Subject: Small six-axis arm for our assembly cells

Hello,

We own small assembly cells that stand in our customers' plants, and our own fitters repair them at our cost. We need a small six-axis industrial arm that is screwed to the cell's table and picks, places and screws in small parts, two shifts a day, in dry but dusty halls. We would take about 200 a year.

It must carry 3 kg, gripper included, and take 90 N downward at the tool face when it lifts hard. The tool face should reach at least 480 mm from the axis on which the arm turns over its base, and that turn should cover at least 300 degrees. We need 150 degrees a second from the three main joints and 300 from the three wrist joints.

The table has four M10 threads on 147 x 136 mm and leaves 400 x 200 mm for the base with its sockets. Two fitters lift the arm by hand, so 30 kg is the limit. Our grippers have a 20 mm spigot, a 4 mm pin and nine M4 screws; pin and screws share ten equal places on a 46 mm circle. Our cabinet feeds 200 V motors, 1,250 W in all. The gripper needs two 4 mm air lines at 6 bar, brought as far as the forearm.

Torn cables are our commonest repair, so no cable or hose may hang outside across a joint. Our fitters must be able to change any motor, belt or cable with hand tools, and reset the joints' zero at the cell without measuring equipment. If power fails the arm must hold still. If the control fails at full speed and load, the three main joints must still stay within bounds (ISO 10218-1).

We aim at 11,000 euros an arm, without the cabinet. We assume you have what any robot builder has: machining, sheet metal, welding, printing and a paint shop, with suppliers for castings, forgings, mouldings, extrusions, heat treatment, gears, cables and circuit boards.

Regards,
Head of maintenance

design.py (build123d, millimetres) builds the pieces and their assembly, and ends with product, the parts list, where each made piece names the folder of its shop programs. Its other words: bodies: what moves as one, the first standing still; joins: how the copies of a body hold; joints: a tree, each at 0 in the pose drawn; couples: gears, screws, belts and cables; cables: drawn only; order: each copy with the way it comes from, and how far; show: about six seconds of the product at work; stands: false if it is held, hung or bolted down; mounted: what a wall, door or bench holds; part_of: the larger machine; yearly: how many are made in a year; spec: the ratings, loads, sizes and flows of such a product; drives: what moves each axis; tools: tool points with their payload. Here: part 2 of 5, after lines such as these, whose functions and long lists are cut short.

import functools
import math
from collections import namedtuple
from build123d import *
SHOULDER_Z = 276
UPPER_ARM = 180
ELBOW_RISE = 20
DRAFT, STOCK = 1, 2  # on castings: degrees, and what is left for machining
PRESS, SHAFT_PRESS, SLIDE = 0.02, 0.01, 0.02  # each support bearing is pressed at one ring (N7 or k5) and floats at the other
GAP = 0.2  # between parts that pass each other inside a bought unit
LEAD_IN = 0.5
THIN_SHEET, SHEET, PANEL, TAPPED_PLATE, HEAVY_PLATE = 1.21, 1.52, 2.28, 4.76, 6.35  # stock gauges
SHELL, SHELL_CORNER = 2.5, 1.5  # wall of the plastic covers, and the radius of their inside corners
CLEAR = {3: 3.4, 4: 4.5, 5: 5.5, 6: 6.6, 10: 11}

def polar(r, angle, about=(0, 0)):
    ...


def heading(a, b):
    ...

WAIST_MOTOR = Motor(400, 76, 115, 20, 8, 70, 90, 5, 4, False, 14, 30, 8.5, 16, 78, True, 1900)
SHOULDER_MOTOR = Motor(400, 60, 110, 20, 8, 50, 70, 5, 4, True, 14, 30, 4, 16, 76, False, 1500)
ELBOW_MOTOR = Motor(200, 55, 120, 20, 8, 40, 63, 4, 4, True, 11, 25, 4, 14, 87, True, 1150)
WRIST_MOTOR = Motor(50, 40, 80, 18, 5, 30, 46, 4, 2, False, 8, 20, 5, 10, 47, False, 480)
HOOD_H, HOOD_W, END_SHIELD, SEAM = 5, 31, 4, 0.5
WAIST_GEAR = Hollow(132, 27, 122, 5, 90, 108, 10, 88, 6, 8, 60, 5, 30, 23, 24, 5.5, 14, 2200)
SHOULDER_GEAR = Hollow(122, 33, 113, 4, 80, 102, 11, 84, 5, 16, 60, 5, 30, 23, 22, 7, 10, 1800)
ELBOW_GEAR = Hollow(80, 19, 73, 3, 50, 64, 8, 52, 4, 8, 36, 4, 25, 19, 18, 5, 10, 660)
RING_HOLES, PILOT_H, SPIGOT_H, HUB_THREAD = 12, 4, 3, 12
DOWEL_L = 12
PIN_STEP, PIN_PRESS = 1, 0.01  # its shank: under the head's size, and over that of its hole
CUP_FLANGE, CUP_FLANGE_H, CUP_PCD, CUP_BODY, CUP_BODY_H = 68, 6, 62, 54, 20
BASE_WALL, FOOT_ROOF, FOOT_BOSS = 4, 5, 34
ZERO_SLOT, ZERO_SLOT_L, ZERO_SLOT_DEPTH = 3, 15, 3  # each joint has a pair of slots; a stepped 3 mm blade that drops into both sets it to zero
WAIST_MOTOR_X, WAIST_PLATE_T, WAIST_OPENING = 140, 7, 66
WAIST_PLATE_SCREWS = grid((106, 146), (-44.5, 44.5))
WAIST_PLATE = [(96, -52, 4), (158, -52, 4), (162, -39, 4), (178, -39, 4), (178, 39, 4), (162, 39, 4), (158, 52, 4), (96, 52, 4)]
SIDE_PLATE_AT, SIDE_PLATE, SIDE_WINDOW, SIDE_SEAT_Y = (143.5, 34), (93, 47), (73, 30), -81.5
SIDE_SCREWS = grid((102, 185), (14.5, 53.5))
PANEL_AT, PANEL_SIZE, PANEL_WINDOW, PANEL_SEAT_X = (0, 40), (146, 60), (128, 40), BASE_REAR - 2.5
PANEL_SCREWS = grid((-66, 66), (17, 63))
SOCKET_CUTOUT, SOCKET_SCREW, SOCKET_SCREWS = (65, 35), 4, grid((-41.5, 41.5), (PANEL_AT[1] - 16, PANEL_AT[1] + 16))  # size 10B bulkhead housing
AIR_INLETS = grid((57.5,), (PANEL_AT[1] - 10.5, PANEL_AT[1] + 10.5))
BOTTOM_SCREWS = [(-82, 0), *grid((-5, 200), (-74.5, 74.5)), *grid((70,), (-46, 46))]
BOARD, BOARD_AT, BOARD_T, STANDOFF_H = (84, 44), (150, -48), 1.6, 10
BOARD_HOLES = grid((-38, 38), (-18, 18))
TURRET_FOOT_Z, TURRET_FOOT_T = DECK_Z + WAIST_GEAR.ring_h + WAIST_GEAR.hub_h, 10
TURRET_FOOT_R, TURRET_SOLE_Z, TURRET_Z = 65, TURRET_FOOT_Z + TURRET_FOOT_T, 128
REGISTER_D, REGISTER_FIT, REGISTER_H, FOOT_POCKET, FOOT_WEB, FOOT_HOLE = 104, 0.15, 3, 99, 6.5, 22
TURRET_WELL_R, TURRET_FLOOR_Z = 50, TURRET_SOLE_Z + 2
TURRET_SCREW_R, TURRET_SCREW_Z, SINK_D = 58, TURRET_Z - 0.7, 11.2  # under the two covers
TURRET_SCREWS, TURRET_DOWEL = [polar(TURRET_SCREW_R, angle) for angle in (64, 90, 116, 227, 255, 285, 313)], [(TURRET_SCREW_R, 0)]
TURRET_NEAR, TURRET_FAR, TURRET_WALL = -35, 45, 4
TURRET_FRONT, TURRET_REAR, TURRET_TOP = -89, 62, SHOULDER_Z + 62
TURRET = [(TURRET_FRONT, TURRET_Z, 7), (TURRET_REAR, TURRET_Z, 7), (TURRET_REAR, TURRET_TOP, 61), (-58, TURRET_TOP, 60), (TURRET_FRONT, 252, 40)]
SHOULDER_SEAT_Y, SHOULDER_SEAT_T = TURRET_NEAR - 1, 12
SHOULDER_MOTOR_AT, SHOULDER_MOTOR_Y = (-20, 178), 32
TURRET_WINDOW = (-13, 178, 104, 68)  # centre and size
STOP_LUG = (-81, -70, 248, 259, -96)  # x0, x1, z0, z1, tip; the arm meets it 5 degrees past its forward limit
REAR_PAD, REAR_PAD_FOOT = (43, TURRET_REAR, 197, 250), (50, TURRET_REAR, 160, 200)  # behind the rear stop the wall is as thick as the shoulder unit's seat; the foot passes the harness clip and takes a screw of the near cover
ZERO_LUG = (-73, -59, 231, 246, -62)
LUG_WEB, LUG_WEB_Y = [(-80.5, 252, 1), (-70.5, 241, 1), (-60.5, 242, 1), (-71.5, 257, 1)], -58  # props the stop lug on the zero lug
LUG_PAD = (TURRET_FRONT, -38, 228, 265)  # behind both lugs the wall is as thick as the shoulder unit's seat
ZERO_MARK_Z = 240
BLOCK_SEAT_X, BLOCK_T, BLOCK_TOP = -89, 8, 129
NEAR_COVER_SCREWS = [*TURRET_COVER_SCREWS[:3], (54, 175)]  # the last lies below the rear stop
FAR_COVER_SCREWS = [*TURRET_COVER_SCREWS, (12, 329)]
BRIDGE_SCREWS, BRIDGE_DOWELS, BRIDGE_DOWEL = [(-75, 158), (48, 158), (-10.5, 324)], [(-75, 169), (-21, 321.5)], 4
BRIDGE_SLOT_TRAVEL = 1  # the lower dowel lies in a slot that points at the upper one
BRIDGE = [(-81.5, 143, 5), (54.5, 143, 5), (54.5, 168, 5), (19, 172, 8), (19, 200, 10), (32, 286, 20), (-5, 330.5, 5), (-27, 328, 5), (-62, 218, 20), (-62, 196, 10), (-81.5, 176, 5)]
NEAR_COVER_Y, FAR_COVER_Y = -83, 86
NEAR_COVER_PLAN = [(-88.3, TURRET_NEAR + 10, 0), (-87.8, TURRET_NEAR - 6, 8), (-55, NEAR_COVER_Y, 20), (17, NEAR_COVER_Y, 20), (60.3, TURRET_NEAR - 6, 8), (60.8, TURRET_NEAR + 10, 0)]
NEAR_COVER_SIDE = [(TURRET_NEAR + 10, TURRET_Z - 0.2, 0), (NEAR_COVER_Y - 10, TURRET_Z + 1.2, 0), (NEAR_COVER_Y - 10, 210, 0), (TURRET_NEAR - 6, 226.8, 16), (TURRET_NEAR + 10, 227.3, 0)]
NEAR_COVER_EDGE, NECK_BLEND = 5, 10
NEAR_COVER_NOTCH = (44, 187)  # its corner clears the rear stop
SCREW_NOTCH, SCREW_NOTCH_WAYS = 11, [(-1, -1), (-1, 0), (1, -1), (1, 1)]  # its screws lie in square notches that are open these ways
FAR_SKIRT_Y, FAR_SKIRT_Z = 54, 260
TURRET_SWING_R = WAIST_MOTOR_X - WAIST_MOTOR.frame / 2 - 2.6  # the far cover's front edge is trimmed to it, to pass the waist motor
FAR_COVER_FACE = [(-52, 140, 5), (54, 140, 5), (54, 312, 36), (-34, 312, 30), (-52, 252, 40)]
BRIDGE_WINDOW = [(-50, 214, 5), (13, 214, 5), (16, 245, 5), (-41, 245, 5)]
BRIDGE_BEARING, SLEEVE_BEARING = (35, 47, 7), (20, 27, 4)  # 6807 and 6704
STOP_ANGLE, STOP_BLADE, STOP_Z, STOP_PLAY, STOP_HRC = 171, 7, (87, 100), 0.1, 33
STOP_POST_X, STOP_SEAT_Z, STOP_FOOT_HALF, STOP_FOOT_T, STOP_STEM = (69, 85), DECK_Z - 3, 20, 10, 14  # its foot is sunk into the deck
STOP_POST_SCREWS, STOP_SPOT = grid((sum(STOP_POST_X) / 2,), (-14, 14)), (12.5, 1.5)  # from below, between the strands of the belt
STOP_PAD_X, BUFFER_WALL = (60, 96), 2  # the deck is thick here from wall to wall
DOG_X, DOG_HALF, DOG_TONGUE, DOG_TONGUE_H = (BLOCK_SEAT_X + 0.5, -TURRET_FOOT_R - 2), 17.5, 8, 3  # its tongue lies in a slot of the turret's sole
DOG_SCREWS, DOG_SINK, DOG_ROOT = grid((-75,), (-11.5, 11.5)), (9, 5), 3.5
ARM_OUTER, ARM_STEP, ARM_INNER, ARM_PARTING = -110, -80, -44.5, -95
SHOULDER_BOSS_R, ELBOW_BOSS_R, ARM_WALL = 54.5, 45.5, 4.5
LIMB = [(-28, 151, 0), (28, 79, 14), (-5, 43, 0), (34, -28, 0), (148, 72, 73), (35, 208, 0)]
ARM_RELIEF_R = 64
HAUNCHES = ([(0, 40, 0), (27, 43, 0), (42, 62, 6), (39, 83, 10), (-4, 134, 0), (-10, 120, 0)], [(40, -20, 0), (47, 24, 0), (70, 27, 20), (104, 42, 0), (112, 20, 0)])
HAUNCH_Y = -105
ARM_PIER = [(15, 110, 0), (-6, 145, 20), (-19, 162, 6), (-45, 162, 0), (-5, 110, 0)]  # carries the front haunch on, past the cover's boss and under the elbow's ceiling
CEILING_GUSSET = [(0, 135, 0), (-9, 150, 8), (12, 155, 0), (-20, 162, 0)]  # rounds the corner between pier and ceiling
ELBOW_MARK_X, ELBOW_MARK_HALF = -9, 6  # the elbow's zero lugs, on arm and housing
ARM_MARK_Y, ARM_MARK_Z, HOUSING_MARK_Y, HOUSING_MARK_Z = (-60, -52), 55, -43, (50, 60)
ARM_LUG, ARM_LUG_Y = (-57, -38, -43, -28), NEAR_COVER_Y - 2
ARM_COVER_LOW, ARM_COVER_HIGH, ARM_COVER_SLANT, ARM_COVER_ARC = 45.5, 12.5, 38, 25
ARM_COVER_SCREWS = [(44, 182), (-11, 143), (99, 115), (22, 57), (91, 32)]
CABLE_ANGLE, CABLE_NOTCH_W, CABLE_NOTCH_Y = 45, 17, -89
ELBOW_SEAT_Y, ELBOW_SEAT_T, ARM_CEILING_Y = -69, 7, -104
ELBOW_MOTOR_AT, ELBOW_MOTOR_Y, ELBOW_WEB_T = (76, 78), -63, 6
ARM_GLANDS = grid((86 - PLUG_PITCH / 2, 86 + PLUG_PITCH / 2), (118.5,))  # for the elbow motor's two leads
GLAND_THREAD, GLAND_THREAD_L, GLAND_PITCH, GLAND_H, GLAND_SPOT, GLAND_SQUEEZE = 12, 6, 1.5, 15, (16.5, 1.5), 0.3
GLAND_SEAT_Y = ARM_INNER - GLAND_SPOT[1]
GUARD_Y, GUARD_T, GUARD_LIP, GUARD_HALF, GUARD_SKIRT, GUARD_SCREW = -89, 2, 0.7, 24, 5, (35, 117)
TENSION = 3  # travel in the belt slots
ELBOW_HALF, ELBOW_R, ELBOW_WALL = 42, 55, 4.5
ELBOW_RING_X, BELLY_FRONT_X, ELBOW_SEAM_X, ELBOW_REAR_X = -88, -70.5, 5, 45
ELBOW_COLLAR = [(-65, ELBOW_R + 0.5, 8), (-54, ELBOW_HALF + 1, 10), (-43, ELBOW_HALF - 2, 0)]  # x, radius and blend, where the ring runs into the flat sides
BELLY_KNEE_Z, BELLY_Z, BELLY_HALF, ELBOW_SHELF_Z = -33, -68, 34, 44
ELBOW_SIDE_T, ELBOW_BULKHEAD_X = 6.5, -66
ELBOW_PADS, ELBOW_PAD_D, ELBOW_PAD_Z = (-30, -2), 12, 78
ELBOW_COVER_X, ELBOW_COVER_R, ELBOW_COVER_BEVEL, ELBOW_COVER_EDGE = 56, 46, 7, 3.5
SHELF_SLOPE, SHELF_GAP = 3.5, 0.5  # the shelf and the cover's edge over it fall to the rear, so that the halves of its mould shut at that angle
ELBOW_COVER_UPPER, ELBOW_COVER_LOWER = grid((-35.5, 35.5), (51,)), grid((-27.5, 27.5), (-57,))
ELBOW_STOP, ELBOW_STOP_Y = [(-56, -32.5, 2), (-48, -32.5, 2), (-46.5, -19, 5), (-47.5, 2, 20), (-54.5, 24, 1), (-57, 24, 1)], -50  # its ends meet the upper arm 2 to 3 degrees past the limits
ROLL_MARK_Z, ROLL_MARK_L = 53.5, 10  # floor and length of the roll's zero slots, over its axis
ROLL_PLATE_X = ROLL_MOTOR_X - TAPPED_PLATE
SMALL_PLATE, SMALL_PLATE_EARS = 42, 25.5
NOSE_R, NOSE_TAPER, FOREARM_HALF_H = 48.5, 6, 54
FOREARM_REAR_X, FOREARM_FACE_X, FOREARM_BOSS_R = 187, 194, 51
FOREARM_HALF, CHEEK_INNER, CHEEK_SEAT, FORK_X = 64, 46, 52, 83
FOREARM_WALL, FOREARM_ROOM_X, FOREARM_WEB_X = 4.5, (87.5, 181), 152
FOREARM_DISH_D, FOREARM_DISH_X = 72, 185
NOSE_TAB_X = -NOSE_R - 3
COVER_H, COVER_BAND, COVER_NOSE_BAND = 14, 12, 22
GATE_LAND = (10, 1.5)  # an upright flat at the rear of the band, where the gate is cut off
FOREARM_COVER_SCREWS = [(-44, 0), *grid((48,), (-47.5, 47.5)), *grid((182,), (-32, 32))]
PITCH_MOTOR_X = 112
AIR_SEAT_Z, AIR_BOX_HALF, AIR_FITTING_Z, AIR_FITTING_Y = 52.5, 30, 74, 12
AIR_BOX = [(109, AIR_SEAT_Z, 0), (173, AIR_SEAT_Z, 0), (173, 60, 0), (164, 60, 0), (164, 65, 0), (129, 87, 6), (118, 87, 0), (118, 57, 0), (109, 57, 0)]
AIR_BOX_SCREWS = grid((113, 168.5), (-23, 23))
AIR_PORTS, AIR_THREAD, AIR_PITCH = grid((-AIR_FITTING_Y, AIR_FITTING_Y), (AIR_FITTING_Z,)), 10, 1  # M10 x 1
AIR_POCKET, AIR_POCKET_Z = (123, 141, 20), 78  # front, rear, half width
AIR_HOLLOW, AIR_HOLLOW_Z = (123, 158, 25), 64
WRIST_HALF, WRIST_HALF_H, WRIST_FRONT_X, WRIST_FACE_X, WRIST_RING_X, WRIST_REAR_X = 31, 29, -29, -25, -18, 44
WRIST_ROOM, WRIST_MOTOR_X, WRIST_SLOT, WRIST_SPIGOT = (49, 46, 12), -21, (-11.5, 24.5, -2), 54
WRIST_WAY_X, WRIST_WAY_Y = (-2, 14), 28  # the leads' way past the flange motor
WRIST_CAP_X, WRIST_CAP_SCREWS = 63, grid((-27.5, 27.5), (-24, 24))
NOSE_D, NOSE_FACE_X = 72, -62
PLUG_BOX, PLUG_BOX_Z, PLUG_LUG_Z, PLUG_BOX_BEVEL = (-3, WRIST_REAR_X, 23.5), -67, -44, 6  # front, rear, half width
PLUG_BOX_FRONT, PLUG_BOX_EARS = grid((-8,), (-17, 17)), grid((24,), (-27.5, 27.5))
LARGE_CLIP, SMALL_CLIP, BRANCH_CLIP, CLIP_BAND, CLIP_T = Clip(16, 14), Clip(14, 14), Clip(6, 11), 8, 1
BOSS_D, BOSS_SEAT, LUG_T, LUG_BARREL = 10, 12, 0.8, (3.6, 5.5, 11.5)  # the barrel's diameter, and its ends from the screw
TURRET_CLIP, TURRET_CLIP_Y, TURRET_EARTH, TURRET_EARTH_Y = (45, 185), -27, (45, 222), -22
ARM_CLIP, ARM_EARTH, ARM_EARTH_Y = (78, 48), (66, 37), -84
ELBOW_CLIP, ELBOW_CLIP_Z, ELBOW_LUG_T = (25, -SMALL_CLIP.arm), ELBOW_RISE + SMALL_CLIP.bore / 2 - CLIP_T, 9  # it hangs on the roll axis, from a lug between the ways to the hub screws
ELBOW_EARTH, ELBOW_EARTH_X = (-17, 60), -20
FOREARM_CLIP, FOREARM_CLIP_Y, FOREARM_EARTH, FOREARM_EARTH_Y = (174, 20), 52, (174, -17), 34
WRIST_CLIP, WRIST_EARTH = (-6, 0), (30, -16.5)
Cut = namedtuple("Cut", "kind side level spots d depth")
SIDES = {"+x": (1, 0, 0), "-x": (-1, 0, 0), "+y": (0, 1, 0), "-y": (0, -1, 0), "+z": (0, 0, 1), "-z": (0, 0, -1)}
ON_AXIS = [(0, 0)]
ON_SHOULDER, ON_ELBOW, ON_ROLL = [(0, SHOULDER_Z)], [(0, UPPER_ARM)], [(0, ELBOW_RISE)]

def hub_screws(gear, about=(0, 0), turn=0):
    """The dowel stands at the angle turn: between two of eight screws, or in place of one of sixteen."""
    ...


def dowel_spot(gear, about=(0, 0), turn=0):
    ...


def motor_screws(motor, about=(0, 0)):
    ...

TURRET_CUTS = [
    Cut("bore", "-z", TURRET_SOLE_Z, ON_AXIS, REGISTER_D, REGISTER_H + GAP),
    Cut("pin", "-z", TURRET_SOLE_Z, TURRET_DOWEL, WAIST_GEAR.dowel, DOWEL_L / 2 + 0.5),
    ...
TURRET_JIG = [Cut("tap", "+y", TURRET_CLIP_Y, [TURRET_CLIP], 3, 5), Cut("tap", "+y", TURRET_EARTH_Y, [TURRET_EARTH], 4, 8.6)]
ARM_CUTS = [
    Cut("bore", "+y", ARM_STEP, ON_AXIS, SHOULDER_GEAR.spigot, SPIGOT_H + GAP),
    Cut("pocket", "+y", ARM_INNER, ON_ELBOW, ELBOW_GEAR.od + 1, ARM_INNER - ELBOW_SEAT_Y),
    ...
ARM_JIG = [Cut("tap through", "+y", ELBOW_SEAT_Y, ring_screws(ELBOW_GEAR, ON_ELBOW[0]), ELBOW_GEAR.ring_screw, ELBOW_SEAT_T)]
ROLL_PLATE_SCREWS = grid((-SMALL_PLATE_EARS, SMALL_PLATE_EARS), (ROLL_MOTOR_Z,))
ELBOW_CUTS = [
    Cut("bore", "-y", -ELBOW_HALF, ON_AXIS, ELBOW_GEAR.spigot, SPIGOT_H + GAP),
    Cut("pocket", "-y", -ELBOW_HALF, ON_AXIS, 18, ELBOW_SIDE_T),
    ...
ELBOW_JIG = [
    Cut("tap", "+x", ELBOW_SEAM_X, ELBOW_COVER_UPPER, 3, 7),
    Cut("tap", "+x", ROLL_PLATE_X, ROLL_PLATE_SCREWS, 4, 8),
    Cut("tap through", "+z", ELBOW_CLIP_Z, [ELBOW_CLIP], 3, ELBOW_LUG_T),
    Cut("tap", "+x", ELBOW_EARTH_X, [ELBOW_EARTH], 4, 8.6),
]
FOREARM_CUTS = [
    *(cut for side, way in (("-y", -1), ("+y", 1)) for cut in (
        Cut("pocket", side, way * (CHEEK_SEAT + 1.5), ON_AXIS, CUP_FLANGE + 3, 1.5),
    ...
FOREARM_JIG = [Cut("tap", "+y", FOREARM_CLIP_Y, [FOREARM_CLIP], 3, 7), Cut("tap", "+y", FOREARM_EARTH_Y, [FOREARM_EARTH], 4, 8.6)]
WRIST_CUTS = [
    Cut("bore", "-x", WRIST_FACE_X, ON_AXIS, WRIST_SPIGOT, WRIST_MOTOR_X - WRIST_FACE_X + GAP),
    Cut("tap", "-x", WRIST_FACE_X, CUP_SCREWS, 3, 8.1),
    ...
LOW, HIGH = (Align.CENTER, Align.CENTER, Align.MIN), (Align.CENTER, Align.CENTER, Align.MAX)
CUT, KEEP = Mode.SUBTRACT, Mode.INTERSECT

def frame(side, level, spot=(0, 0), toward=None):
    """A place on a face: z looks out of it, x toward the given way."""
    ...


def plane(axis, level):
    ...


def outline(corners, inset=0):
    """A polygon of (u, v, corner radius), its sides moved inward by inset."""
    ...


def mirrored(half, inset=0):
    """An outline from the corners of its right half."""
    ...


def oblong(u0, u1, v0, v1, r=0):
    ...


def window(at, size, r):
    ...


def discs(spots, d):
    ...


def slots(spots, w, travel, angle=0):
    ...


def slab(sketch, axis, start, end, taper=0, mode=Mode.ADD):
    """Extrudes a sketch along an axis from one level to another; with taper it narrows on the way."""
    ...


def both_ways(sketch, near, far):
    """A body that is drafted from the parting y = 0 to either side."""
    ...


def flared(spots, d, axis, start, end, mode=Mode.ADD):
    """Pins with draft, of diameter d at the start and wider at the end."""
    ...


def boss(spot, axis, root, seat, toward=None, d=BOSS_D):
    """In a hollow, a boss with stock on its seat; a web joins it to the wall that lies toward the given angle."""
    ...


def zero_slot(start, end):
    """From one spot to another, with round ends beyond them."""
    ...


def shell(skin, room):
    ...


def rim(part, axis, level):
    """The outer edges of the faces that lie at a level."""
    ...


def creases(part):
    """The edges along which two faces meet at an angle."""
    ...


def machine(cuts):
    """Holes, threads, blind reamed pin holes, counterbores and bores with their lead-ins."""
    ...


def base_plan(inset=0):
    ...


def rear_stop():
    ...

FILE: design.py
def turret_skin(stock=0):
    """The sole and the zero block's pad keep their stock; it is cut off in make_turret."""
    with BuildPart() as skin:
        add(both_ways(oblong(-70, 70, TURRET_SOLE_Z - 1.5 * STOCK, TURRET_Z + 0.3), -70, 70))
        add(both_ways(oblong(-70, 70, TURRET_Z - 3, TURRET_Z + 4.5), TURRET_NEAR, TURRET_FAR + stock))
        slab(discs(ON_AXIS, 2 * TURRET_FOOT_R), "z", 0, TURRET_TOP, mode=KEEP)
        with BuildPart(mode=Mode.PRIVATE) as body:
            add(both_ways(outline(TURRET), TURRET_NEAR, TURRET_FAR + stock))
            fillet(rim(body, "y", TURRET_NEAR), 3)
        add(body.part)
        add(both_ways(oblong(BLOCK_SEAT_X - STOCK, -60, TURRET_SOLE_Z - STOCK, BLOCK_TOP + 2, 1.5), -DOG_HALF, DOG_HALF))
        fillet([e for e in skin.edges().filter_by(Axis.Z) if abs(abs(e.center().Y) - DOG_HALF) < 0.01 and e.center().X > -TURRET_FOOT_R], NECK_BLEND)
        slab(discs(ON_SHOULDER, SHOULDER_GEAR.od - 4), "y", TURRET_NEAR + 1, SHOULDER_SEAT_Y - stock, DRAFT)
        for x0, x1, z0, z1, tip in (STOP_LUG, ZERO_LUG):
            slab(oblong(x0, x1, z0, z1, 3.5), "y", TURRET_NEAR + 1, tip, DRAFT)
            fillet(rim(skin, "y", tip), 1.5)
        slab(outline(LUG_WEB), "y", TURRET_NEAR + 1, LUG_WEB_Y, DRAFT)
        add(rear_stop())
    return skin.part


def turret_room(boss_stock=0):
    """The hollow for shoulder motor and harness, open to the far side"""
    floor = TURRET_NEAR + TURRET_WALL + 0.5
    with BuildPart() as room:
        slab(outline(TURRET, TURRET_WALL + 0.5), "y", TURRET_FAR + 2 * STOCK, floor, DRAFT)
        fillet(rim(room, "y", floor), 1.5)
        slab(discs(ON_SHOULDER, SHOULDER_GEAR.od + 2), "y", floor - 1, SHOULDER_SEAT_Y + SHOULDER_SEAT_T, mode=CUT)
        for pad in (LUG_PAD, REAR_PAD, REAR_PAD_FOOT):
            slab(oblong(*pad), "y", floor - 1, SHOULDER_SEAT_Y + SHOULDER_SEAT_T, mode=CUT)
        slab(discs(ON_SHOULDER, SHOULDER_GEAR.ring_pcd - 13), "y", SHOULDER_SEAT_Y + SHOULDER_SEAT_T + 1, floor + 1, DRAFT)
        flared(FAR_COVER_SCREWS, 9.8 + 2 * boss_stock, "y", TURRET_FAR + 2 * STOCK + 1, floor - 1, CUT)
        flared(BRIDGE_SCREWS, 13 + 2 * boss_stock, "y", SHOULDER_MOTOR_Y + STOCK, floor - 1, CUT)
        for spot in BRIDGE_DOWELS:
            boss(spot, "y", SHOULDER_MOTOR_Y - 12, SHOULDER_MOTOR_Y)
        for spot, angle in zip(BRIDGE_SCREWS, (180, 0, 90)):
            slab(slots([polar(6, angle, spot)], 8, 12, angle), "y", floor - 1, SHOULDER_MOTOR_Y - 1, DRAFT, CUT)
        slab(discs([TURRET_CLIP], BOSS_D), "y", floor - 1, TURRET_CLIP_Y, mode=CUT)
        boss(TURRET_EARTH, "y", floor - 1, TURRET_EARTH_Y)
        slab(window(TURRET_WINDOW[:2], TURRET_WINDOW[2:], 8), "y", floor + 1, TURRET_NEAR - 1)
        with BuildPart(mode=Mode.PRIVATE) as well:
            slab(discs(ON_AXIS, 2 * TURRET_WELL_R), "z", TURRET_FLOOR_Z, TURRET_Z + 7)
            slab(oblong(-70, 70, -70, floor + 2.5), "z", TURRET_Z + 0.5, TURRET_Z + 8, mode=CUT)
            slab(oblong(-70, 70, TURRET_FAR - TURRET_WALL, 70), "z", TURRET_SOLE_Z, TURRET_Z + 8, mode=CUT)
        add(well.part)
    return room.part


def turret_lug_slot():
    return oblong(ZERO_LUG[4] - 5, TURRET_NEAR - 5.5, ZERO_MARK_Z - ZERO_SLOT / 2, ZERO_MARK_Z + ZERO_SLOT / 2, ZERO_SLOT / 2)


def dog_slot():
    return oblong(DOG_X[0] - 7, DOG_X[1] + 4, -(DOG_TONGUE + STOP_PLAY) / 2, (DOG_TONGUE + STOP_PLAY) / 2, 3.5)


def make_turret():
    with BuildPart() as turret:
        add(turret_skin())
        add(turret_room(), mode=CUT)
        slab(discs(ON_AXIS, 3 * TURRET_FOOT_R), "z", 0, TURRET_SOLE_Z, mode=CUT)
        slab(oblong(-20, 20, TURRET_FOOT_Z, BLOCK_TOP + 5), "x", BLOCK_SEAT_X - 2 * STOCK, BLOCK_SEAT_X, mode=CUT)
        slab(turret_lug_slot(), "x", ZERO_LUG[0] - 1, ZERO_LUG[0] + 4, mode=CUT)
        slab(dog_slot(), "z", TURRET_SOLE_Z, TURRET_SOLE_Z + DOG_TONGUE_H + GAP, mode=CUT)
        machine(TURRET_CUTS + TURRET_JIG)
        slab(discs(TURRET_SCREWS, CLEAR[5]), "z", TURRET_SOLE_Z, TURRET_Z, mode=CUT)
        with Locations(*[(x, y, TURRET_SCREW_Z + 0.5) for x, y in TURRET_SCREWS]):
            Cone(1, SINK_D / 2 + 0.5, SINK_D / 2 - 0.5, align=HIGH, mode=CUT)
    return turret.part


FOOT_TOP = TURRET_SOLE_Z + REGISTER_H
FOOT_CUTS = [
    Cut("bore", "-z", TURRET_FOOT_Z, ON_AXIS, WAIST_GEAR.spigot, SPIGOT_H + GAP),
    Cut("pocket", "-z", TURRET_FOOT_Z, ON_AXIS, FOOT_HOLE, FOOT_WEB),
    Cut("drill", "-z", TURRET_FOOT_Z, hub_screws(WAIST_GEAR), CLEAR[6], FOOT_WEB),
    Cut("ream", "-z", TURRET_FOOT_Z, dowel_spot(WAIST_GEAR), WAIST_GEAR.dowel - PIN_STEP, FOOT_WEB),
    Cut("pocket", "+z", FOOT_TOP, ON_AXIS, FOOT_POCKET, FOOT_TOP - TURRET_FOOT_Z - FOOT_WEB),
    Cut("pin", "+z", TURRET_SOLE_Z, TURRET_DOWEL, WAIST_GEAR.dowel, DOWEL_L / 2),
    Cut("tap through", "+z", TURRET_SOLE_Z, TURRET_SCREWS, 5, TURRET_FOOT_T),
]


def make_turret_foot():
    """It is screwed to the waist unit while its screws lie open; the turret then stands on its register."""
    with BuildPart() as foot:
        slab(discs(ON_AXIS, 2 * TURRET_FOOT_R), "z", TURRET_FOOT_Z, TURRET_SOLE_Z)
        slab(discs(ON_AXIS, REGISTER_D - REGISTER_FIT), "z", TURRET_SOLE_Z, FOOT_TOP)
        chamfer(rim(foot, "z", FOOT_TOP), LEAD_IN)
        machine(FOOT_CUTS)
    return foot.part


STOP_POST_CUTS = [Cut("tap through", "-z", STOP_SEAT_Z, STOP_POST_SCREWS, 6, STOP_FOOT_T)]


def stop_post_outline():
    shoulder = STOP_SEAT_Z + STOP_FOOT_T
    return mirrored([(STOP_FOOT_HALF, STOP_SEAT_Z, 0.5), (STOP_FOOT_HALF, shoulder, 1), (STOP_STEM / 2, shoulder, 5), (STOP_BLADE / 2, STOP_Z[0] - 2, 14), (STOP_BLADE / 2, STOP_Z[1], 0.5)])


def make_stop_post():
    with BuildPart() as post:
        slab(stop_post_outline(), "x", *STOP_POST_X)
        machine(STOP_POST_CUTS)
    return post.part


def buffer_outline():
    """A wedge, on whose flanks the dog's blade lands flat."""
    angle = math.radians(180 - STOP_ANGLE)
    side = [(x, x * math.tan(angle) - STOP_BLADE / 2 / math.cos(angle), 1.5) for x in (STOP_POST_X[0] - BUFFER_WALL, STOP_POST_X[1] + BUFFER_WALL)]
    return outline([(x, -y, r) for x, y, r in side] + side[::-1])


def buffer_hole():
    return oblong(*STOP_POST_X, -STOP_BLADE / 2, STOP_BLADE / 2)


def make_waist_buffer():
    """It is pushed over the post's blade and bonded to it"""
    with BuildPart() as buffer:
        slab(buffer_outline(), "z", *STOP_Z, DRAFT / 2)
        slab(buffer_hole(), "z", *STOP_Z, mode=CUT)
    return buffer.part


DOG_CUTS = [Cut("seat", "-z", TURRET_FOOT_Z, DOG_SCREWS, *DOG_SINK), Cut("drill", "-z", TURRET_FOOT_Z + DOG_SINK[1], DOG_SCREWS, CLEAR[5], TURRET_FOOT_T - DOG_SINK[1])]


def dog_outline(top=TURRET_SOLE_Z, root=DOG_ROOT):
    return mirrored([(STOP_BLADE / 2, STOP_Z[0], 0.5), (STOP_BLADE / 2, TURRET_FOOT_Z, root), (DOG_HALF, TURRET_FOOT_Z, 0.5), (DOG_HALF, top, 0)])


def make_stop_dog():
    with BuildPart() as dog:
        slab(dog_outline(), "x", *DOG_X)
        slab(oblong(*DOG_X, -DOG_TONGUE / 2, DOG_TONGUE / 2), "z", TURRET_SOLE_Z, TURRET_SOLE_Z + DOG_TONGUE_H)
        machine(DOG_CUTS)
    return dog.part


def screw_wells(spots, d, axis, rim_level, seat, outer, wall):
    """In a cover's skin, the wells for the screw heads; in its room, their bosses and the holes."""
    flared(spots, d + 1.6 * wall, axis, 2 * rim_level - seat if wall else seat, outer, CUT)
    if wall:
        slab(discs(spots, CLEAR[3]), axis, 2 * rim_level - seat, seat)


def near_cover_body(wall):
    """The skin, or with a wall the room in it."""
    with BuildPart() as body:
        slab(outline(NEAR_COVER_PLAN, wall), "z", TURRET_SOLE_Z, SHOULDER_Z)
        slab(outline(NEAR_COVER_SIDE, wall), "x", TURRET_FRONT, TURRET_REAR, mode=KEEP)
        walls = [f for f in body.faces() if abs(f.normal_at().Z) < 0.001 and f.center().Y < TURRET_NEAR + 5]
        fillet([e for f in walls for e in f.edges() - f.edges().filter_by(Axis.Z)], NEAR_COVER_EDGE - wall)
        split(bisect_by=plane("y", TURRET_NEAR + wall / 2))
        flared(ON_SHOULDER, SHOULDER_GEAR.od + 3 + 2 * wall, "y", TURRET_NEAR + 5, NEAR_COVER_Y - 1, CUT)
        slab(oblong(NEAR_COVER_NOTCH[0] - wall, 90, NEAR_COVER_NOTCH[1] - wall, 260, 2 + wall), "y", NEAR_COVER_Y - 1, TURRET_NEAR + 5, DRAFT, CUT)
        for (x, z), (u, v) in zip(NEAR_COVER_SCREWS, SCREW_NOTCH_WAYS):
            size = SCREW_NOTCH + 2 * wall
            notch = window((x + 10 * u, z + 10 * v), (size + 20 * abs(u), size + 20 * abs(v)), 2 + wall)
            slab(notch, "y", NEAR_COVER_Y - 1, TURRET_NEAR + (3 if wall else -3), DRAFT, CUT)
        if wall:
            slab(discs(NEAR_COVER_SCREWS, CLEAR[3]), "y", TURRET_NEAR + 3, TURRET_NEAR - 3)
    return body.part


def make_turret_near_cover():
    return shell(near_cover_body(0), near_cover_body(SHELL))


def far_cover_body(wall):
    start = TURRET_FAR - wall / 2
    rows = [(start, TURRET, 1), (TURRET_FAR + 3, TURRET, 1.1), (FAR_COVER_Y - wall, FAR_COVER_FACE, 0)]
    with BuildPart() as body:
        loft([plane("y", y) * outline(corners, inset + wall) for y, corners, inset in rows], ruled=True)
        slab(oblong(TURRET_FRONT + 2.5 + wall, TURRET_REAR - 2 - wall, TURRET_Z + 2 + wall, FAR_SKIRT_Z - wall, 7 - wall), "y", start, FAR_SKIRT_Y - wall, DRAFT)
        slab(discs(ON_AXIS, 2 * (TURRET_SWING_R - wall)), "z", 0, TURRET_TOP + 1, mode=KEEP)
        if wall:
            fillet([e for e in creases(body) if e.center().Y > FAR_COVER_Y - 3 * wall], SHELL_CORNER)
        screw_wells(FAR_COVER_SCREWS, 7.5, "y", TURRET_FAR, TURRET_FAR + 3, FAR_COVER_Y + 1, wall)
    return body.part


def make_turret_far_cover():
    return shell(far_cover_body(0), far_cover_body(SHELL))


# ---------------------------------------------------------------- upper arm
def arm_outline(inset=0):
    with BuildSketch(mode=Mode.PRIVATE) as sketch:
        add(outline(LIMB))
        corners = set(map(tuple, sketch.vertices()))
        Circle(SHOULDER_BOSS_R)
        add(discs(ON_ELBOW, 2 * ELBOW_BOSS_R))
        meets = [v for v in sketch.vertices() if tuple(v) not in corners and abs(v.Y) > 1 and abs(v.Y - UPPER_ARM) > 0.1]
        fillet(meets, 12)
        if inset:
            offset(amount=-inset)
    return sketch.sketch.face()


def arm_cover_zone(margin=0):
    """Where the cover lies: between two straight edges, round the elbow cap."""
    with BuildSketch(mode=Mode.PRIVATE) as zone:
        with Locations(Pos(*polar(ARM_COVER_LOW + margin, CABLE_ANGLE)) * Rot(0, 0, CABLE_ANGLE)):
            Rectangle(200, 300, align=(Align.MIN, Align.CENTER))
        with Locations(Pos(*polar(ARM_COVER_HIGH + margin, ARM_COVER_SLANT - 90, ON_ELBOW[0])) * Rot(0, 0, ARM_COVER_SLANT - 90)):
            Rectangle(200, 300, align=(Align.MIN, Align.CENTER), mode=KEEP)
        add(discs(ON_ELBOW, 2 * (ARM_COVER_ARC + margin)), mode=CUT)
        fillet([v for v in zone.vertices() if abs(math.dist((v.X, v.Y), ON_ELBOW[0]) - ARM_COVER_ARC - margin) < 0.01 and v.Y != UPPER_ARM], 5)
    return zone.sketch


def arm_mark():
    return oblong(ELBOW_MARK_X - ELBOW_MARK_HALF, ELBOW_MARK_X + ELBOW_MARK_HALF, UPPER_ARM + ELBOW_BOSS_R - 4, UPPER_ARM + ARM_MARK_Z, 1.5)


def arm_mark_slot():
    return zero_slot((ELBOW_MARK_X, UPPER_ARM + ELBOW_BOSS_R + 2), (ELBOW_MARK_X, UPPER_ARM + ARM_MARK_Z + 2))


def arm_skin(stock=0):
    with BuildPart() as skin:
        slab(arm_outline(), "y", ARM_PARTING, ARM_OUTER, DRAFT)
        fillet(rim(skin, "y", ARM_OUTER), 1.5)
        slab(arm_outline(), "y", ARM_PARTING, ARM_INNER, DRAFT)
        lug = oblong(*ARM_LUG, 3)
        slab(lug, "y", ARM_PARTING, ARM_OUTER + 1, DRAFT)
        slab(lug, "y", ARM_PARTING, ARM_LUG_Y, DRAFT)
        slab(arm_mark(), "y", *ARM_MARK_Y, DRAFT)
        with Locations(frame("+y", ARM_STEP + stock)):
            Cone(ARM_RELIEF_R, ARM_RELIEF_R + 1, 50, align=LOW, mode=CUT)
    return skin.part


def elbow_motor_pocket(grow=0):
    return window(ELBOW_MOTOR_AT, (ELBOW_MOTOR.frame + TENSION + 1 + 2 * grow,) * 2, 8.5 + grow)


def arm_room():
    """The channel for belt and harness, and the chamber behind the elbow cap"""
    floor = ARM_INNER - ARM_WALL
    with BuildPart() as room:
        slab(arm_outline(ARM_WALL + 0.5), "y", ARM_OUTER - 1, floor)
        slab(discs(ON_AXIS, 2 * SHOULDER_BOSS_R), "y", ARM_OUTER - 1, 0, mode=CUT)
        slab(discs(ON_AXIS, 2 * (ARM_RELIEF_R + ARM_WALL + 0.5)), "y", ARM_STEP - ARM_WALL, 0, mode=CUT)
        slab(discs(ON_ELBOW, 2 * ELBOW_BOSS_R), "y", ELBOW_SEAT_Y - ELBOW_SEAT_T, 0, mode=CUT)
        with BuildSketch(mode=Mode.PRIVATE) as ceiling:
            add(discs(ON_ELBOW, 4 * ELBOW_BOSS_R))
            add(arm_cover_zone(3), mode=CUT)
            add(outline(CEILING_GUSSET))
        slab(ceiling.sketch, "y", ARM_OUTER - 1, ARM_CEILING_Y, mode=CUT)
        slab(outline(ARM_PIER), "y", ARM_OUTER - 1, ARM_STEP - 3, mode=CUT)
        with Locations(Rot(0, -CABLE_ANGLE, 0)):
            Box(2 * ARM_COVER_LOW + 2, 300, 150, mode=CUT)
        slab(elbow_motor_pocket(ARM_WALL), "y", ELBOW_MOTOR_Y - ELBOW_WEB_T, 0, mode=CUT)
        slab(discs(ARM_COVER_SCREWS, 10), "y", ARM_OUTER - 1, ARM_STEP - 3, mode=CUT)
        slab(discs(ARM_GLANDS, GLAND_THREAD + 8), "y", GLAND_SEAT_Y - GLAND_THREAD_L, 0, mode=CUT)
        for corners in HAUNCHES:
            slab(outline(corners), "y", HAUNCH_Y, 0, mode=CUT)
        for spot, seat in ((ARM_CLIP, GUARD_Y), (GUARD_SCREW, GUARD_Y), (ARM_EARTH, ARM_EARTH_Y)):
            boss(spot, "y", 0, seat)
    return room.part


def elbow_motor_slots():
    """The motor goes in with its pulley on."""
    angle = heading(ELBOW_MOTOR_AT, ON_ELBOW[0])
    return [slots([ELBOW_MOTOR_AT], ELBOW_MOTOR.pilot + 1.6, TENSION, angle), slots(motor_screws(ELBOW_MOTOR, ELBOW_MOTOR_AT), ELBOW_MOTOR.screw + 1.2, TENSION, angle)]


def cable_notch():
    return slots([polar(42, CABLE_ANGLE)], CABLE_NOTCH_W, 26, CABLE_ANGLE)


def arm_lug_slot():
    return slots([((ARM_OUTER + ARM_STEP) / 2, ZERO_MARK_Z - SHOULDER_Z)], ZERO_SLOT, 36)


def make_upper_arm():
    with BuildPart() as arm:
        add(arm_skin())
        add(arm_room(), mode=CUT)
        slab(arm_cover_zone(), "y", ARM_OUTER - 1, ARM_OUTER + PANEL, mode=CUT)
        slab(cable_notch(), "y", ARM_OUTER - 1, CABLE_NOTCH_Y, mode=CUT)
        slab(elbow_motor_pocket(), "y", ARM_INNER + 1, ELBOW_MOTOR_Y, mode=CUT)
        for sketch in elbow_motor_slots():
            slab(sketch, "y", ELBOW_MOTOR_Y, ELBOW_MOTOR_Y - ELBOW_WEB_T - 1, mode=CUT)
        slab(arm_lug_slot(), "x", ARM_LUG[0] - 1, ARM_LUG[0] + 4, mode=CUT)
        slab(arm_mark_slot(), "y", ARM_MARK_Y[1], ARM_MARK_Y[1] - ZERO_SLOT_DEPTH, mode=CUT)
        machine(ARM_CUTS + ARM_JIG)
    return arm.part


def make_belt_guard():
    """Lies between the elbow's belt and the harness, and leads the harness into the sleeve by a trumpet"""
    length, angle, top = math.dist(ELBOW_MOTOR_AT, ON_ELBOW[0]), heading(ELBOW_MOTOR_AT, ON_ELBOW[0]), GUARD_Y - GUARD_T
    middle = polar(length / 2, angle, ELBOW_MOTOR_AT)
    with BuildPart() as guard:
        slab(slots([middle], 2 * GUARD_HALF, length, angle), "y", GUARD_Y, top)
        slab(slots([polar(6, heading(ARM_CLIP, ELBOW_MOTOR_AT), ARM_CLIP)], BOSS_SEAT, 12, heading(ARM_CLIP, ELBOW_MOTOR_AT)), "y", GUARD_Y, top)
        slab(slots([polar(GUARD_HALF - GUARD_T / 2 - 0.1, angle + side, middle) for side in (-90, 90)], GUARD_T, length - GUARD_T, angle), "y", GUARD_Y, GUARD_Y + GUARD_SKIRT)
        slab(discs(ON_ELBOW, ELBOW_GEAR.bore + 2), "y", GUARD_Y, top, mode=CUT)
        with Locations(frame("-y", GUARD_Y - GUARD_LIP, ON_ELBOW[0])):
            Cone(ELBOW_GEAR.bore / 2 + 1, ELBOW_GEAR.bore / 2 + 4.5, GUARD_T - GUARD_LIP, align=LOW, mode=CUT)
        slab(discs([ARM_CLIP, GUARD_SCREW], CLEAR[3]), "y", GUARD_Y, top, mode=CUT)
    return guard.part

# ---------------------------------------------------------------- elbow housing
def elbow_section(half=ELBOW_HALF, inset=0, crown=ELBOW_R):
    """A round back with flat sides, over a tapering belly."""
    with BuildSketch(mode=Mode.PRIVATE) as section:
        add(discs(ON_ROLL, 2 * (crown - inset)))
        add(oblong(-half, half, ELBOW_RISE, 100), mode=KEEP)
        side = [(half, ELBOW_RISE, 0), (half, BELLY_KNEE_Z, 20), (BELLY_HALF - inset, BELLY_Z + inset + 1, 14 - inset)]
        add(outline([*((-y, z, r) for y, z, r in side), (0, BELLY_Z + inset, 60), *side[::-1]]))
        fillet([v for v in section.vertices() if v.Y > ELBOW_RISE + 1], 4)
    return section.sketch.face()


def shelf_z(x):
    return ELBOW_SHELF_Z - (x - ELBOW_SEAM_X) * math.tan(math.radians(SHELF_SLOPE))


def elbow_skin(stock=0):
    with BuildPart() as skin:
        slab(elbow_section(), "x", BELLY_FRONT_X - 5, ELBOW_REAR_X + stock)
        add(both_ways(oblong(BELLY_FRONT_X, 100, -100, 100), -60, 60), mode=KEEP)
        fillet([e for e in skin.edges() if e.bounding_box().max.X < BELLY_FRONT_X + 1 and abs(e.center().Y) > 0.1], 3)
        slab(oblong(-60, 60, ELBOW_SHELF_Z + stock, 100), "x", ELBOW_SEAM_X + stock, ELBOW_REAR_X + stock + 1, mode=CUT)
        collar = [(ELBOW_RING_X - stock, 0, 0), (ELBOW_RING_X - stock, ELBOW_R + 0.5, 0), *ELBOW_COLLAR, (ELBOW_COLLAR[-1][0], 0, 0)]
        revolve(Pos(0, 0, ELBOW_RISE) * outline(collar), Axis((0, 0, ELBOW_RISE), SIDES["+x"]))
        with Locations(*[(x, 0, ELBOW_PAD_Z + stock) for x in ELBOW_PADS]):
            Cylinder(ELBOW_PAD_D / 2, 6 + stock, align=HIGH)
        add(both_ways(oblong(BELLY_FRONT_X - 10, BELLY_FRONT_X + 1, -46, -33, 2), -6, 6))
        slab(discs(ON_AXIS, ELBOW_GEAR.hub + 2), "y", -ELBOW_HALF - stock, 0)
        slab(outline(ELBOW_STOP), "y", 4 - ELBOW_HALF, ELBOW_STOP_Y, DRAFT)
        slab(oblong(ELBOW_MARK_X - ELBOW_MARK_HALF, ELBOW_MARK_X + ELBOW_MARK_HALF, *HOUSING_MARK_Z, 1.5), "y", 8 - ELBOW_HALF, HOUSING_MARK_Y, DRAFT)
    return skin.part


def elbow_room(stock=0):
    """The hollow for roll motor, belt and harness, open to the rear"""
    with BuildPart() as room:
        slab(elbow_section(ELBOW_HALF - ELBOW_SIDE_T, ELBOW_WALL), "x", ELBOW_BULKHEAD_X, ELBOW_REAR_X + stock + 1)
        for spot, toward in zip(ROLL_PLATE_SCREWS, (180, 0)):
            boss(spot, "x", ELBOW_BULKHEAD_X - 1, ROLL_PLATE_X, toward, 11.5)
        boss(ELBOW_EARTH, "x", ELBOW_EARTH_X - 13, ELBOW_EARTH_X, heading(ON_ROLL[0], ELBOW_EARTH))
        boss(ELBOW_CLIP, "z", ELBOW_CLIP_Z - ELBOW_LUG_T, ELBOW_CLIP_Z)
        slab(oblong(ELBOW_CLIP[0] - 4, ELBOW_CLIP[0] + 4, -ELBOW_HALF, ELBOW_CLIP[1]), "z", ELBOW_CLIP_Z - ELBOW_LUG_T, ELBOW_CLIP_Z - 1, mode=CUT)
        slab(discs(ELBOW_COVER_UPPER, 10), "x", ELBOW_SEAM_X - 14, ELBOW_SEAM_X + stock, mode=CUT)
        slab(discs(ELBOW_COVER_LOWER, 9), "x", ELBOW_REAR_X - 14, ELBOW_REAR_X + stock + 1, mode=CUT)
    return room.part


def housing_mark_slot():
    return zero_slot((ELBOW_MARK_X, HOUSING_MARK_Z[0]), (ELBOW_MARK_X, HOUSING_MARK_Z[1] + 2))


def ring_mark_slot():
    return zero_slot((ELBOW_RING_X - 2, 0), (ELBOW_RING_X + ROLL_MARK_L, 0))


def make_elbow_housing():
    with BuildPart() as housing:
        add(elbow_skin())
        add(elbow_room(), mode=CUT)
        slab(outline([(ELBOW_SEAM_X, ELBOW_SHELF_Z, 0), (ELBOW_COVER_X, shelf_z(ELBOW_COVER_X), 0), (ELBOW_COVER_X, ELBOW_SHELF_Z, 0)]), "y", -60, 60, mode=CUT)
        slab(housing_mark_slot(), "y", HOUSING_MARK_Y, HOUSING_MARK_Y + ZERO_SLOT_DEPTH, mode=CUT)
        slab(ring_mark_slot(), "z", ELBOW_RISE + ROLL_MARK_Z, ELBOW_PAD_Z, mode=CUT)
        machine(ELBOW_CUTS + ELBOW_JIG)
    return housing.part


def elbow_cover_step():
    """What the housing takes from the cover, seen from the side: all below the shelf and ahead of the rear face."""
    return outline([(-30, -120, 0), (ELBOW_REAR_X, -120, 0), (ELBOW_REAR_X, shelf_z(ELBOW_REAR_X) + SHELF_GAP, 0), (-30, shelf_z(-30) + SHELF_GAP, 0)])


def elbow_cover_body(wall):
    start, top = ELBOW_SEAM_X - wall / 2, ELBOW_RISE + ELBOW_COVER_R + 1
    with BuildPart() as body:
        slab(elbow_section(ELBOW_HALF - 0.3 - wall, wall, ELBOW_COVER_R), "x", start, ELBOW_COVER_X - wall, DRAFT)
        bevel = [(ELBOW_COVER_X - ELBOW_COVER_BEVEL - 12, BELLY_Z - 12, 0), (ELBOW_COVER_X + 1, BELLY_Z + ELBOW_COVER_BEVEL + 1, 0)]
        slab(outline([(-5, BELLY_Z - 12, 0), *bevel, (ELBOW_COVER_X + 1, top - 23, 0), (ELBOW_COVER_X - 22, top, 25), (-5, top, 0)], wall), "y", -50, 50, mode=KEEP)
        fillet([e for e in creases(body) if e.center().X > ELBOW_SEAM_X + 1], SHELL_CORNER if wall else ELBOW_COVER_EDGE)
        if not wall:
            with BuildSketch(mode=Mode.PRIVATE) as collar:
                add(elbow_section(ELBOW_HALF - 0.2, 0, ELBOW_R - 0.5))
                add(oblong(-60, 60, ELBOW_SHELF_Z - 5, 100), mode=KEEP)
            slab(collar.sketch, "x", ELBOW_SEAM_X, ELBOW_SEAM_X + 3, DRAFT)
            slab(elbow_cover_step(), "y", -60, 60, mode=CUT)
        for spots, face in ((ELBOW_COVER_UPPER, ELBOW_SEAM_X), (ELBOW_COVER_LOWER, ELBOW_REAR_X)):
            screw_wells(spots, 6.5, "x", face, face + 3, ELBOW_COVER_X + 1, wall)
        if not wall:
            fillet(ShapeList(rim(body, "x", ELBOW_SEAM_X + 3)).sort_by(SortBy.LENGTH)[-2], SHELL_CORNER)  # the collar's root
    return body.part


def make_elbow_cover():
    return shell(elbow_cover_body(0), elbow_cover_body(SHELL))


# ---------------------------------------------------------------- forearm
def forearm_outline(inset=0, nose_inset=None, rear_inset=None, rear_r=4):
    """A round nose, whose tangents run up to the full height."""
    r, h, taper = NOSE_R - inset, FOREARM_HALF_H - inset, math.radians(NOSE_TAPER)
    apex = (0 if nose_inset is None else nose_inset - inset) - r / math.sin(taper)
    rear = FOREARM_REAR_X - (inset if rear_inset is None else rear_inset)
    half = [(apex + h / math.tan(taper), h, 200), (rear, h, rear_r)]
    return outline([(apex, 0, r), *((x, -z, radius) for x, z, radius in half), *half[::-1]])


def fork_slot(reach=0):
    return outline([(-NOSE_R - 6 - reach, -CHEEK_INNER, 0), (FORK_X, -CHEEK_INNER, 8), (FORK_X, CHEEK_INNER, 8), (-NOSE_R - 6 - reach, CHEEK_INNER, 0)])


def forearm_skin(stock=0):
    with BuildPart() as skin:
        for way in (-1, 1):
            slab(forearm_outline(), "y", 0, way * (FOREARM_HALF + stock), DRAFT)
            slab(oblong(NOSE_TAB_X, -NOSE_R + 6, -4.5, 4.5, 3), "y", way * CHEEK_INNER, way * (FOREARM_HALF + stock), DRAFT)
        slab(discs(ON_AXIS, 2 * FOREARM_BOSS_R), "x", FOREARM_REAR_X - 3, FOREARM_FACE_X + stock)
        add(both_ways(oblong(FOREARM_REAR_X - ROLL_MARK_L - 1.5, FOREARM_REAR_X - 0.5, FOREARM_HALF_H - 4, ROLL_MARK_Z + ZERO_SLOT_DEPTH, 1), -6, 6))
    return skin.part


def pitch_motor_window():
    reach = (WRIST_MOTOR.frame + TENSION + 1) / 2
    return oblong(PITCH_MOTOR_X - reach, PITCH_MOTOR_X + reach + HOOD_H, -SMALL_PLATE / 2, SMALL_PLATE / 2, 3.5)


def pitch_plate_seat(grow=0):
    return window((PITCH_MOTOR_X, 0), (SMALL_PLATE + TENSION + 5 + 2 * grow, 2 * SMALL_PLATE_EARS + 16 + 2 * grow), 6.5 + grow)


def forearm_room(stock=0):
    """Pockets under the covers, joined by the motor's room"""
    floor, half = CHEEK_INNER + FOREARM_WALL, FOREARM_HALF_H - FOREARM_WALL - 1
    with BuildPart() as room:
        for way in (-1, 1):
            slab(forearm_outline(FOREARM_WALL + 1), "y", way * (FOREARM_HALF + stock + 1), way * floor)
            slab(discs(ON_AXIS, CUP_FLANGE + 2), "y", way * floor, way * (CHEEK_SEAT + 1.5), mode=CUT)
        slab(pitch_plate_seat(-1), "y", -floor, -CHEEK_SEAT - 1.5, mode=CUT)
        slab(oblong(*FOREARM_ROOM_X, -half, half, 6), "y", -CHEEK_INNER, FOREARM_HALF)
        slab(oblong(FOREARM_WEB_X, FOREARM_ROOM_X[1], -half, half, 6), "y", -FOREARM_HALF, 0)
        slab(discs(ON_AXIS, FOREARM_DISH_D), "x", FOREARM_ROOM_X[1] - 1, FOREARM_DISH_X)
        for spot, seat in ((FOREARM_CLIP, FOREARM_CLIP_Y), (FOREARM_EARTH, FOREARM_EARTH_Y)):
            boss(spot, "y", seat - 13, seat, 0)
        for way in (-1, 1):
            slab(discs(FOREARM_COVER_SCREWS, 9), "y", way * floor, way * (FOREARM_HALF + stock + 1), mode=CUT)
    return room.part


def air_seat():
    return oblong(AIR_BOX[0][0] - 1, AIR_BOX[1][0] + 1, -AIR_BOX_HALF - 7, AIR_BOX_HALF + 7, 6.5)


def air_pocket():
    return oblong(AIR_POCKET[0], AIR_POCKET[1], -AIR_POCKET[2], AIR_POCKET[2], 5)


def air_hollow():
    return oblong(AIR_HOLLOW[0], AIR_HOLLOW[1], -AIR_HOLLOW[2], AIR_HOLLOW[2], 5)


def pad_mark_slot():
    return zero_slot((FOREARM_REAR_X - ROLL_MARK_L + 2.5, 0), (FOREARM_REAR_X + 2, 0))


def tab_mark_slot():
    return zero_slot((CHEEK_INNER - 2, 0), (CHEEK_INNER + 8, 0))


def make_forearm():
    with BuildPart() as forearm:
        add(forearm_skin())
        slab(fork_slot(), "z", -60, 60, mode=CUT)
        add(forearm_room(), mode=CUT)
        slab(pitch_plate_seat(), "y", -CHEEK_SEAT - 2, -CHEEK_SEAT, mode=CUT)
        slab(pitch_motor_window(), "y", -CHEEK_SEAT - 2, -CHEEK_INNER + 1, mode=CUT)
        slab(air_seat(), "z", AIR_SEAT_Z, 60, mode=CUT)
        slab(air_pocket(), "z", AIR_SEAT_Z, AIR_SEAT_Z - FOREARM_WALL - 1, mode=CUT)
        slab(pad_mark_slot(), "z", ROLL_MARK_Z, 60, mode=CUT)
        slab(tab_mark_slot(), "x", NOSE_TAB_X, NOSE_TAB_X + ZERO_SLOT_DEPTH, mode=CUT)
        machine(FOREARM_CUTS + FOREARM_JIG)
    return forearm.part


def forearm_cover_body(wall):
    """A flat face on a rounded band; z = 0 is the rim."""
    rows = [(-wall / 2, 1.2, 1.2, 1.2), (COVER_H / 2 - wall / 2, 4.3, 7, 4.5), (COVER_H - wall, COVER_BAND, COVER_NOSE_BAND, 10)]
    with BuildPart() as body:
        loft([Pos(0, 0, z) * forearm_outline(side + wall * 0.9, nose + wall * 0.9, rear + wall * 0.9) for z, side, nose, rear in rows])
        if not wall:
            slab(discs(FOREARM_COVER_SCREWS[:1], 7), "z", 0, 2)
            rear = FOREARM_REAR_X - rows[0][3]
            slab(oblong(rear - SHELL, rear, -GATE_LAND[0] / 2, GATE_LAND[0] / 2), "z", 0, GATE_LAND[1])
        screw_wells(FOREARM_COVER_SCREWS, 7.3, "z", 0, 2, COVER_H + 1, wall)
    return body.part


def make_forearm_cover():
    return shell(forearm_cover_body(0), forearm_cover_body(SHELL))


AIR_BOX_CUTS = [Cut("drill", "-z", AIR_SEAT_Z, AIR_BOX_SCREWS, CLEAR[3], AIR_BOX[2][1] - AIR_SEAT_Z)]


def make_air_box():
    with BuildPart() as box:
        slab(outline(AIR_BOX), "y", -AIR_BOX_HALF, AIR_BOX_HALF)
        slab(air_pocket(), "z", AIR_SEAT_Z, AIR_POCKET_Z, mode=CUT)
        slab(air_hollow(), "z", AIR_SEAT_Z, AIR_HOLLOW_Z, mode=CUT)
        slab(discs(AIR_PORTS, AIR_THREAD), "x", AIR_BOX[6][0], AIR_POCKET[0] + 3, mode=CUT)
        slab(discs(AIR_PORTS, AIR_THREAD - AIR_PITCH), "x", AIR_POCKET[0], AIR_POCKET[0] + 5.5, mode=CUT)
        machine(AIR_BOX_CUTS)
    return box.part


# ---------------------------------------------------------------- wrist
def wrist_section():
    return oblong(-WRIST_HALF, WRIST_HALF, -WRIST_HALF_H, WRIST_HALF_H, 5)


def wrist_collar():
    with BuildSketch(mode=Mode.PRIVATE) as sketch:
        Circle(NOSE_D / 2)
        Rectangle(2 * WRIST_HALF, NOSE_D + 2, mode=KEEP)
        add(wrist_section())
        fillet([v for v in sketch.vertices() if abs(math.hypot(v.X, v.Y) - NOSE_D / 2) < 0.01 and abs(abs(v.Y) - WRIST_HALF_H) < 0.01], 7)
    return sketch.sketch.face()


def wrist_slot():
    return oblong(WRIST_SLOT[2], WRIST_REAR_X + 10, WRIST_SLOT[0], WRIST_SLOT[1], 5)


def wrist_way():
    return oblong(*WRIST_WAY_X, WRIST_WAY_Y - 16, WRIST_WAY_Y, 5)


def wrist_room():
    return window((0, 0), WRIST_ROOM[:2], WRIST_ROOM[2])


def plug_groove():
    """Lets the flange motor's hood pass on its way in"""
    return oblong(WRIST_SLOT[0], -WRIST_SLOT[0], -WRIST_MOTOR.frame / 2 - HOOD_H - 0.8, -12, 5)


def make_wrist_housing():
    with BuildPart() as housing:
        slab(wrist_collar(), "x", WRIST_FACE_X, WRIST_RING_X)
        slab(wrist_section(), "x", WRIST_RING_X, WRIST_REAR_X)
        slab(wrist_room(), "x", WRIST_FACE_X, WRIST_REAR_X, mode=CUT)
        slab(plug_groove(), "x", WRIST_FACE_X, WRIST_SLOT[2] + 1, mode=CUT)
        for way in (wrist_slot(), wrist_way()):
            slab(way, "z", -WRIST_HALF_H, -WRIST_ROOM[1] / 2 + WRIST_ROOM[2], mode=CUT)
        machine(WRIST_CUTS)
    return housing.part


def make_wrist_cap():
    """Covers the flange motor's encoder"""
    half, high = WRIST_MOTOR.frame / 2 + 1, WRIST_MOTOR.frame / 2 + 3.5
    with BuildPart() as cap:
        slab(oblong(-half - SHELL, half + SHELL, -high - SHELL, high + SHELL, 8), "x", WRIST_REAR_X, WRIST_CAP_X)
        fillet(rim(cap, "x", WRIST_CAP_X), 3)
        slab(wrist_section(), "x", WRIST_REAR_X, WRIST_REAR_X + 3)
        slab(oblong(-half, half, -high, high, 5.5), "x", WRIST_REAR_X, WRIST_CAP_X - SHELL, mode=CUT)
        slab(discs(WRIST_CAP_SCREWS, CLEAR[3]), "x", WRIST_REAR_X, WRIST_CAP_X, mode=CUT)
    return cap.part


def make_wrist_plug_box():
    front, rear, half = PLUG_BOX
    top, side = -WRIST_HALF_H, half + 1
    corners = [(side - PLUG_BOX_BEVEL - 1, PLUG_BOX_Z, 3), (side, PLUG_BOX_Z + PLUG_BOX_BEVEL + 1, 0), (side, 0, 0)]
    section, hollow = (mirrored(corners, inset) for inset in (0, SHELL))
    with BuildPart() as box:
        slab(oblong(front, rear, -half, half, 4), "z", top, PLUG_BOX_Z)
        slab(section, "x", front, rear, mode=KEEP)
        slab(oblong(front - 9.5, front + 6, -half + 1.5, half - 1.5, 4), "z", top, PLUG_LUG_Z)
        slab(oblong(front, rear, -WRIST_HALF, WRIST_HALF, 3), "z", top, top - 3)
        with BuildPart(mode=Mode.PRIVATE) as room:
            slab(oblong(front + 2, rear - 2, -half + 2, half - 2, 2), "z", top, PLUG_BOX_Z)
            slab(hollow, "x", front, rear, mode=KEEP)
        add(room.part, mode=CUT)
        slab(oblong(WRIST_CLIP[0] - 4.5, front + 4, -CLIP_BAND, CLIP_BAND, 1), "z", top, PLUG_LUG_Z + SHELL, mode=CUT)
        slab(discs(PLUG_BOX_FRONT + PLUG_BOX_EARS, CLEAR[3]), "z", top, PLUG_LUG_Z, mode=CUT)
    return box.part


# ---------------------------------------------------------------- flat pieces: z = 0 is the face that they lie on
def flat(shape, thickness, *holes):
    with BuildPart() as plate:
        slab(shape, "z", 0, thickness)
        for hole in holes:
            slab(hole, "z", 0, thickness, mode=CUT)
    return plate.part


def around(spots, centre):
    return [(u - centre[0], v - centre[1]) for u, v in spots]


STANDOFF_HOLE = 4.2
STANDOFFS = around(BOARD_HOLES, (-BOARD_AT[0], -BOARD_AT[1]))


def make_bottom_plate():
    """Closes the base from below"""
    return flat(base_plan(BASE_WALL - 0.5), THIN_SHEET, discs(BOTTOM_SCREWS, CLEAR[3]), discs(STANDOFFS, STANDOFF_HOLE))


def make_side_plate():
    return flat(window((0, 0), SIDE_PLATE, 3), PANEL, discs(around(SIDE_SCREWS, SIDE_PLATE_AT), CLEAR[3]))


def make_rear_panel():
    """Carries the socket and the air inlets"""
    holes = [(PANEL_SCREWS, CLEAR[4]), (SOCKET_SCREWS, SOCKET_SCREW), (AIR_INLETS, AIR_THREAD)]
    return flat(window((0, 0), PANEL_SIZE, 3), TAPPED_PLATE, window((0, 0), SOCKET_CUTOUT, 3), *(discs(around(spots, PANEL_AT), d) for spots, d in holes))


def waist_plate_slots():
    return slots(WAIST_PLATE_SCREWS, CLEAR[6], TENSION)


WAIST_PLATE_CUTS = [
    Cut("bore", "+z", WAIST_PLATE_T, [(WAIST_MOTOR_X, 0)], WAIST_MOTOR.pilot, WAIST_PLATE_T),
    Cut("tap through", "+z", WAIST_PLATE_T, motor_screws(WAIST_MOTOR, (WAIST_MOTOR_X, 0)), WAIST_MOTOR.screw, WAIST_PLATE_T),
]


def make_waist_motor_plate():
    with BuildPart() as plate:
        add(flat(outline(WAIST_PLATE), WAIST_PLATE_T, waist_plate_slots()))
        machine(WAIST_PLATE_CUTS)
    return plate.part


def bridge_slots():
    """The motor goes in with its pulley on."""
    angle = heading(SHOULDER_MOTOR_AT, ON_SHOULDER[0])
    return [slots([SHOULDER_MOTOR_AT], SHOULDER_MOTOR.pilot + 2.5, TENSION, angle), slots(motor_screws(SHOULDER_MOTOR, SHOULDER_MOTOR_AT), CLEAR[5], TENSION, angle)]


def bridge_dowel_slot():
    return slots(BRIDGE_DOWELS[:1], BRIDGE_DOWEL + SLIDE, BRIDGE_SLOT_TRAVEL, heading(*BRIDGE_DOWELS))


BRIDGE_CUTS = [Cut("bore", "+z", HEAVY_PLATE, ON_SHOULDER, BRIDGE_BEARING[1] + SLIDE, HEAVY_PLATE), Cut("ream", "+z", HEAVY_PLATE, BRIDGE_DOWELS[1:], BRIDGE_DOWEL, HEAVY_PLATE)]


def make_shoulder_bridge():
    """Carries the shoulder motor and the outer bearing of the input shaft, which two dowels keep on the unit's axis"""
    with BuildPart() as bridge:
        add(flat(outline(BRIDGE), HEAVY_PLATE, discs(BRIDGE_SCREWS, CLEAR[5]), outline(BRIDGE_WINDOW), bridge_dowel_slot(), *bridge_slots()))
        machine(BRIDGE_CUTS)
    return bridge.part
